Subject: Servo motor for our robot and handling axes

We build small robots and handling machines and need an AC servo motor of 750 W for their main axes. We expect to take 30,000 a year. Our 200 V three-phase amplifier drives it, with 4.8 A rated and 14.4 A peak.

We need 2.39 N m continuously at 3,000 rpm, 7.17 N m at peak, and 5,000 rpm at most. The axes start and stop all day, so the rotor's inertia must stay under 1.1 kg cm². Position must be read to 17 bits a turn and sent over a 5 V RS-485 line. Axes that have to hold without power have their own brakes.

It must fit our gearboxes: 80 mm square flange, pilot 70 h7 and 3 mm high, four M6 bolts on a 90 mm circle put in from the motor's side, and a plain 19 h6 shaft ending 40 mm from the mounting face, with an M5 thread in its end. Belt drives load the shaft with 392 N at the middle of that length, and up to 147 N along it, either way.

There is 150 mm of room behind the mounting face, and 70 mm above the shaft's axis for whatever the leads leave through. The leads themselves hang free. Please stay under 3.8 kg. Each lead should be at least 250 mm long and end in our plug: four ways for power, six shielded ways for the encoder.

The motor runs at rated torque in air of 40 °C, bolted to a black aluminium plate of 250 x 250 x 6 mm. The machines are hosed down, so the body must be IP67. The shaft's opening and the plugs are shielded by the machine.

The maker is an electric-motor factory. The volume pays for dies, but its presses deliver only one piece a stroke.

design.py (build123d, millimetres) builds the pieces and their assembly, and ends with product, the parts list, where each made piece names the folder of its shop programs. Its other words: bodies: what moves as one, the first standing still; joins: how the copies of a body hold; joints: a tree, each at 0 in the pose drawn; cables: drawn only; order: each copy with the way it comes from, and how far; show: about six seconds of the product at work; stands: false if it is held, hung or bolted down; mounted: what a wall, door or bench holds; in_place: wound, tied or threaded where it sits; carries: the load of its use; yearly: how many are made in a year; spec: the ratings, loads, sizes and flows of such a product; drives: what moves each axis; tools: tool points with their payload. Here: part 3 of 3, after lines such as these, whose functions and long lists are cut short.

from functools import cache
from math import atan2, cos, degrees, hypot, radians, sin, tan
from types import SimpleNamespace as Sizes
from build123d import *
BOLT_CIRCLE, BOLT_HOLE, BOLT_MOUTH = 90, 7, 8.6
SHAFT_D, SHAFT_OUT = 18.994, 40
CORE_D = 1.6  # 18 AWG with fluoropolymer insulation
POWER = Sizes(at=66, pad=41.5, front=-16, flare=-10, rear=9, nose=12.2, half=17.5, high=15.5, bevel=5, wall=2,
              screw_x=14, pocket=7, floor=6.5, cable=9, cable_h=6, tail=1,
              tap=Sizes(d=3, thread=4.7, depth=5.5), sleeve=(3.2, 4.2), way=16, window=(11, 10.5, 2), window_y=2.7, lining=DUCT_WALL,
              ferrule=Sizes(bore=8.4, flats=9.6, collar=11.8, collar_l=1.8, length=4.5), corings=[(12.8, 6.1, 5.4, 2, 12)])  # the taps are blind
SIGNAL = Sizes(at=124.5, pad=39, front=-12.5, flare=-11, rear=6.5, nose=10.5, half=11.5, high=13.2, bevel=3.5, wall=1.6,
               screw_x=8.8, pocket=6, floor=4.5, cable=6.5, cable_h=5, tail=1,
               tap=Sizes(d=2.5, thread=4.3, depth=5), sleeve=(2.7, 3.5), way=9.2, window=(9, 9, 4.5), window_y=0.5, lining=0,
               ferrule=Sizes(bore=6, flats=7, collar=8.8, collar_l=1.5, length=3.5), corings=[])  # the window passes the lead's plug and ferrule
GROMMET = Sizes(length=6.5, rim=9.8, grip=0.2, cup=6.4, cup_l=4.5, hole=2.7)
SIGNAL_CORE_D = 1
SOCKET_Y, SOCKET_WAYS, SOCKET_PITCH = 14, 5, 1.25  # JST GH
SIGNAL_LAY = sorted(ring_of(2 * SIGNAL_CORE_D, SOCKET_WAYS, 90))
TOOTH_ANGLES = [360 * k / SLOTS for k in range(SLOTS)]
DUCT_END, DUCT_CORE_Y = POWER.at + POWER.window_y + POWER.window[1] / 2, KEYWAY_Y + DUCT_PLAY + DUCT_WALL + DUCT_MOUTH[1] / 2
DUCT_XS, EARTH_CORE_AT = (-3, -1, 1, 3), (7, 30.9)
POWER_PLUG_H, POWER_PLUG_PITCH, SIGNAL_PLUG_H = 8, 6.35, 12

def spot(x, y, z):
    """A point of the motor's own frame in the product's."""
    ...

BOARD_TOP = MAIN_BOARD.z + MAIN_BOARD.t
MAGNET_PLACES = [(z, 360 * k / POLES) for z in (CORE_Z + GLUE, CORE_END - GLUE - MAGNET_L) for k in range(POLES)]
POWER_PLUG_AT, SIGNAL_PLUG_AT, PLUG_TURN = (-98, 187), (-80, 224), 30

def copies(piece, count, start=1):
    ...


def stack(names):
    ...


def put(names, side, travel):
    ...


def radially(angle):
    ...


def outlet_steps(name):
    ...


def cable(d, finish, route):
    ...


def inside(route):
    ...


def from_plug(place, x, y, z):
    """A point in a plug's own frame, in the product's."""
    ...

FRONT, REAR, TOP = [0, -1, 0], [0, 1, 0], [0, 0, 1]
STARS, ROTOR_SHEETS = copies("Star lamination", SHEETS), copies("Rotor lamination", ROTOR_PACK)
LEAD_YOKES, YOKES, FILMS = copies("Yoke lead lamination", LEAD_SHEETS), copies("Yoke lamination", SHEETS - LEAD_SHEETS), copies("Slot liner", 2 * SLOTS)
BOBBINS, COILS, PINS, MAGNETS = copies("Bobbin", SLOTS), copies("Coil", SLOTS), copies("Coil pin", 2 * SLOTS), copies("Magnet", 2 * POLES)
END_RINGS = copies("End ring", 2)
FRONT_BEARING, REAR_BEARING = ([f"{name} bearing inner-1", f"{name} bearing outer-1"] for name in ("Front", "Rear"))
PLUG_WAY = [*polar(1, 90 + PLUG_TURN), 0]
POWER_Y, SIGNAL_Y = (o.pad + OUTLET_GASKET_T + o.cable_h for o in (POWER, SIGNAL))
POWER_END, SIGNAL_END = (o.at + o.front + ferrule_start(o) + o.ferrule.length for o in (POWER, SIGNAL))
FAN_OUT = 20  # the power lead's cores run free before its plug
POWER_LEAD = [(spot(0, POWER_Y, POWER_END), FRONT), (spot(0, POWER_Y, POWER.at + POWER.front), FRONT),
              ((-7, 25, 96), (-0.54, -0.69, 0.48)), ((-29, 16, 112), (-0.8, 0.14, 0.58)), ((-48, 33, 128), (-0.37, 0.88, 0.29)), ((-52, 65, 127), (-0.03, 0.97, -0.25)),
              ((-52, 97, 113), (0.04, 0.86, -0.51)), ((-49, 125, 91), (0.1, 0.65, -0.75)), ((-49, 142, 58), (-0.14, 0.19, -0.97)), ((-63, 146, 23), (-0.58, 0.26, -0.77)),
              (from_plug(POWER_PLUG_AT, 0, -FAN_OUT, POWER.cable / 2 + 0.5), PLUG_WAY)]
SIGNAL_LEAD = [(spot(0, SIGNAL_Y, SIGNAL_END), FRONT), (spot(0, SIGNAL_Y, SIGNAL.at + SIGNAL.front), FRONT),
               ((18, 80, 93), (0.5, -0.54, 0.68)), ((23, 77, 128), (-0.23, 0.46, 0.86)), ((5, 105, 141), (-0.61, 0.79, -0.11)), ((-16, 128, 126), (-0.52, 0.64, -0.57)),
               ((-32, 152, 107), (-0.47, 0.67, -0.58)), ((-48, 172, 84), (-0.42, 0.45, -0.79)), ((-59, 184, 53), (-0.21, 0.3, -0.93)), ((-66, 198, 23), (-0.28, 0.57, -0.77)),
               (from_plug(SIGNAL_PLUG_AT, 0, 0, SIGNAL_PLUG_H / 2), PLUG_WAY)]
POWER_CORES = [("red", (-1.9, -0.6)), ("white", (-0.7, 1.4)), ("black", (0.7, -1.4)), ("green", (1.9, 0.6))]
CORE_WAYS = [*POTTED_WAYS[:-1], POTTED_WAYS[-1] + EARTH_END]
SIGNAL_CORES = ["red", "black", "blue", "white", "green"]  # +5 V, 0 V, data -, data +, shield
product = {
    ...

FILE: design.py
    # Rails; the servo amplifier that feeds both and limits their currents, its fuses, and the stop button that cuts it stand in their own cabinet.
    #   200 V three-phase, 4.8 A rated and 14.4 A peak: power plug, power lead (4 x 18 AWG), U V W on the coil board;
    #   a phase is two opposite pairs of neighbouring coils, each pair in series, the pairs in parallel; the phases are in star.
    #   Earth: power plug, green core, lug on the rear bracket.
    #   5 V, 120 mA at most: encoder plug, encoder lead (26 AWG), main board, pin header, detector board, whose chip sets the lamp's current.
    #   Position and overheat alarm: detector board, pin header, main board, RS-485 pair in the encoder lead.
    "cables": [
        cable(POWER.cable, "#3e4046 rubber", POWER_LEAD),
        cable(SIGNAL.cable, "#3e4046 rubber", SIGNAL_LEAD),
        *[cable(CORE_D, f"{colour} plastic", inside([((x, POWER_Y + y, POWER_END), (0, 0, 1)),
                                                     ((across, (POWER_Y + y + DUCT_CORE_Y) / 2, (POWER_END + DUCT_END) / 2), (0, -1, 0)), *route]))
          for (colour, (x, y)), across, route in zip(POWER_CORES, DUCT_XS, CORE_WAYS)],
        *[cable(CORE_D, f"{colour} plastic", [(from_plug(POWER_PLUG_AT, x, -FAN_OUT, POWER.cable / 2 + 0.5 + y), PLUG_WAY),
                                              (from_plug(POWER_PLUG_AT, (k - 1.5) * POWER_PLUG_PITCH, 0, POWER_PLUG_H / 2), PLUG_WAY)])
          for k, (colour, (x, y)) in enumerate(POWER_CORES)],
        *[cable(SIGNAL_CORE_D, f"{colour} plastic", inside([
            ((x, SIGNAL_Y + y, SIGNAL_END), (0, 0, 1)),
            *[((x, SIGNAL.pad - depth, SIGNAL.at + SIGNAL.window_y + y), (0, -1, 0)) for depth in (-2.6, GROMMET.length)],
            (((k - 2) * SOCKET_PITCH, SOCKET_Y + 4.7, BOARD_TOP + 2.1), (0, -1, 0))]))
          for k, (colour, (x, y)) in enumerate(zip(SIGNAL_CORES, SIGNAL_LAY))],
    ],
    # Not listed: the rotor is magnetised and balanced after its wrap. The power cores go through gasket and duct, are soldered on the coil board's
    # open face, and get the earth lug, all before potting. The encoder's lead is pushed in through the cover's window as far as needed to mate its
    # plug, and drawn back as the cover closes, so that no loop lies inside. The encoder's zero is stored last
    "order": [
        put("Frame-1", TOP, 10), put(copies("Stator pin", 2), TOP, 8),
        {"group": "wound stator", "steps": [
            *stack(STARS),
            *[step for k, angle in enumerate(TOOTH_ANGLES) for step in (
                {"group": f"pole {k + 1}", "steps": [put(BOBBINS[k], REAR, 5), put(PINS[2 * k:2 * k + 2], REAR, 8), {"put": [COILS[k]], "in_place": "wound"},
                                                     put(FILMS[2 * k], radially(angle + 90), 8), put(FILMS[2 * k + 1], radially(angle - 90), 8)]},
                put(f"@pole {k + 1}", radially(angle), 16))],
            {"group": "yoke", "steps": stack(LEAD_YOKES + YOKES)}, put("@yoke", REAR, 65),
            put("Coil board-1", REAR, 6)]},
        put("@wound stator", REAR, 70), put("Lead duct-1", TOP, 10), *outlet_steps("Power"),
        {"put": ["Potting-1"], "in_place": "poured"},
        {"group": "rotor", "steps": [
            put("Shaft-1", TOP, 10),
            {"group": "rotor core", "steps": stack([END_RINGS[0], *ROTOR_SHEETS, END_RINGS[1]])}, put("@rotor core", REAR, 96),
            *[put(name, radially(angle), 6) for name, (_, angle) in zip(MAGNETS, MAGNET_PLACES)],
            {"put": ["Magnet wrap-1"], "in_place": "wound"},
            put("Balance putty-1", FRONT, 6), put("Balance putty-2", REAR, 6),
            put(REAR_BEARING, REAR, 30),
            {"group": "front end", "steps": [put("Front bracket-1", TOP, 10), put("Front liner-1", FRONT, 17), put("Front O-ring-1", REAR, 6)]}, put("@front end", FRONT, 62),
            put(FRONT_BEARING, FRONT, 55), put("Retaining ring-1", FRONT, 42), put("Front plate-1", FRONT, 42), put(copies("Plate screw", 3), FRONT, 10)]},
        put("@rotor", FRONT, 100),
        put("Wave washer-1", REAR, 18),
        {"group": "rear end", "steps": [put("Rear bracket-1", TOP, 10), put("Rear liner-1", FRONT, 20), put("Rear O-ring-1", FRONT, 6), put("Earth sleeve-1", REAR, 5)]}, put("@rear end", REAR, 36),
        put(copies("Tie screw", 4), REAR, 85),
        put("Earth lug-1", REAR, 22), put("Earth washer-1", REAR, 22), put("Earth screw-1", REAR, 26),
        {"group": "encoder", "steps": [
            put("Encoder housing-1", TOP, 10),
            {"group": "spindle", "steps": [
                put("Encoder hub-1", TOP, 10), put(["Encoder bearing inner-2", "Encoder bearing outer-2"], FRONT, 16),
                put("Encoder spacer-1", FRONT, 12), put("Encoder wave washer-1", FRONT, 12), put(["Encoder bearing inner-1", "Encoder bearing outer-1"], FRONT, 10)]},
            put("@spindle", REAR, 16),
            put("Flexure-1", FRONT, 5), put(copies("Leg screw", 2), FRONT, 10),
            {"group": "detector", "steps": [put("Detector board-1", REAR, 5), put("Pin header-1", REAR, 5)]}, put("@detector", REAR, 7),
            put("Code disc-1", REAR, 12), put(copies("Detector screw", 2), REAR, 20), put("Holder ring-1", REAR, 16), put("Lamp-1", REAR, 10),
            {"group": "main board", "steps": [put("Main board-1", REAR, 5), put("Board socket-1", REAR, 5)]}, put("@main board", REAR, 6),
            put(copies("Board screw", 3), REAR, 22)]},
        put("@encoder", REAR, 14), put("Hub screw-1", REAR, 30), put(copies("Flexure screw", 2), REAR, 36),
        put("Board plug-1", TOP, 30),
        put("Cover gasket-1", REAR, 50), put("Encoder cover-1", REAR, 50), put(copies("Cover screw", 4), REAR, 58),
        put("Encoder grommet-1", TOP, 10), {"put": ["Sealant-1"], "in_place": "poured"}, *outlet_steps("Encoder"),
        put("Label-1", TOP, 10), put(["Power plug-1", "Encoder plug-1"], TOP, 10),
    ],
    "show": [{"move": {"shaft": 90}, "seconds": 0.7}, {"move": {"shaft": 270}, "seconds": 0.9}, {"move": {"shaft": 0}, "seconds": 1.2},
             {"move": {"shaft": 1800}, "seconds": 3.2, "steady": True}],
    "carries": [{"on": ["Shaft-1"], "newtons": 392}],
    "stands": False, "mounted": ["Front bracket-1"],
    # IP67 holds for the body, not for the shaft's opening or the plugs
    "spec": {"grams": 3400, "volts": 200, "watts": 750, "ip": 67, "mates": [["Front bracket-1", f"PCD {BOLT_CIRCLE}"], ["Shaft-1", "M5"]],
             "loads": [{"on": "Shaft-1", "newtons": 392, "way": [0, 0, -1], "at": spot(0, 0, -SHAFT_OUT / 2)},
                       *[{"on": "Shaft-1", "newtons": 147, "way": side, "at": spot(0, 0, -SHAFT_OUT)} for side in (FRONT, REAR)], {"joint": "shaft", "newton_metres": 7.17}]},
}
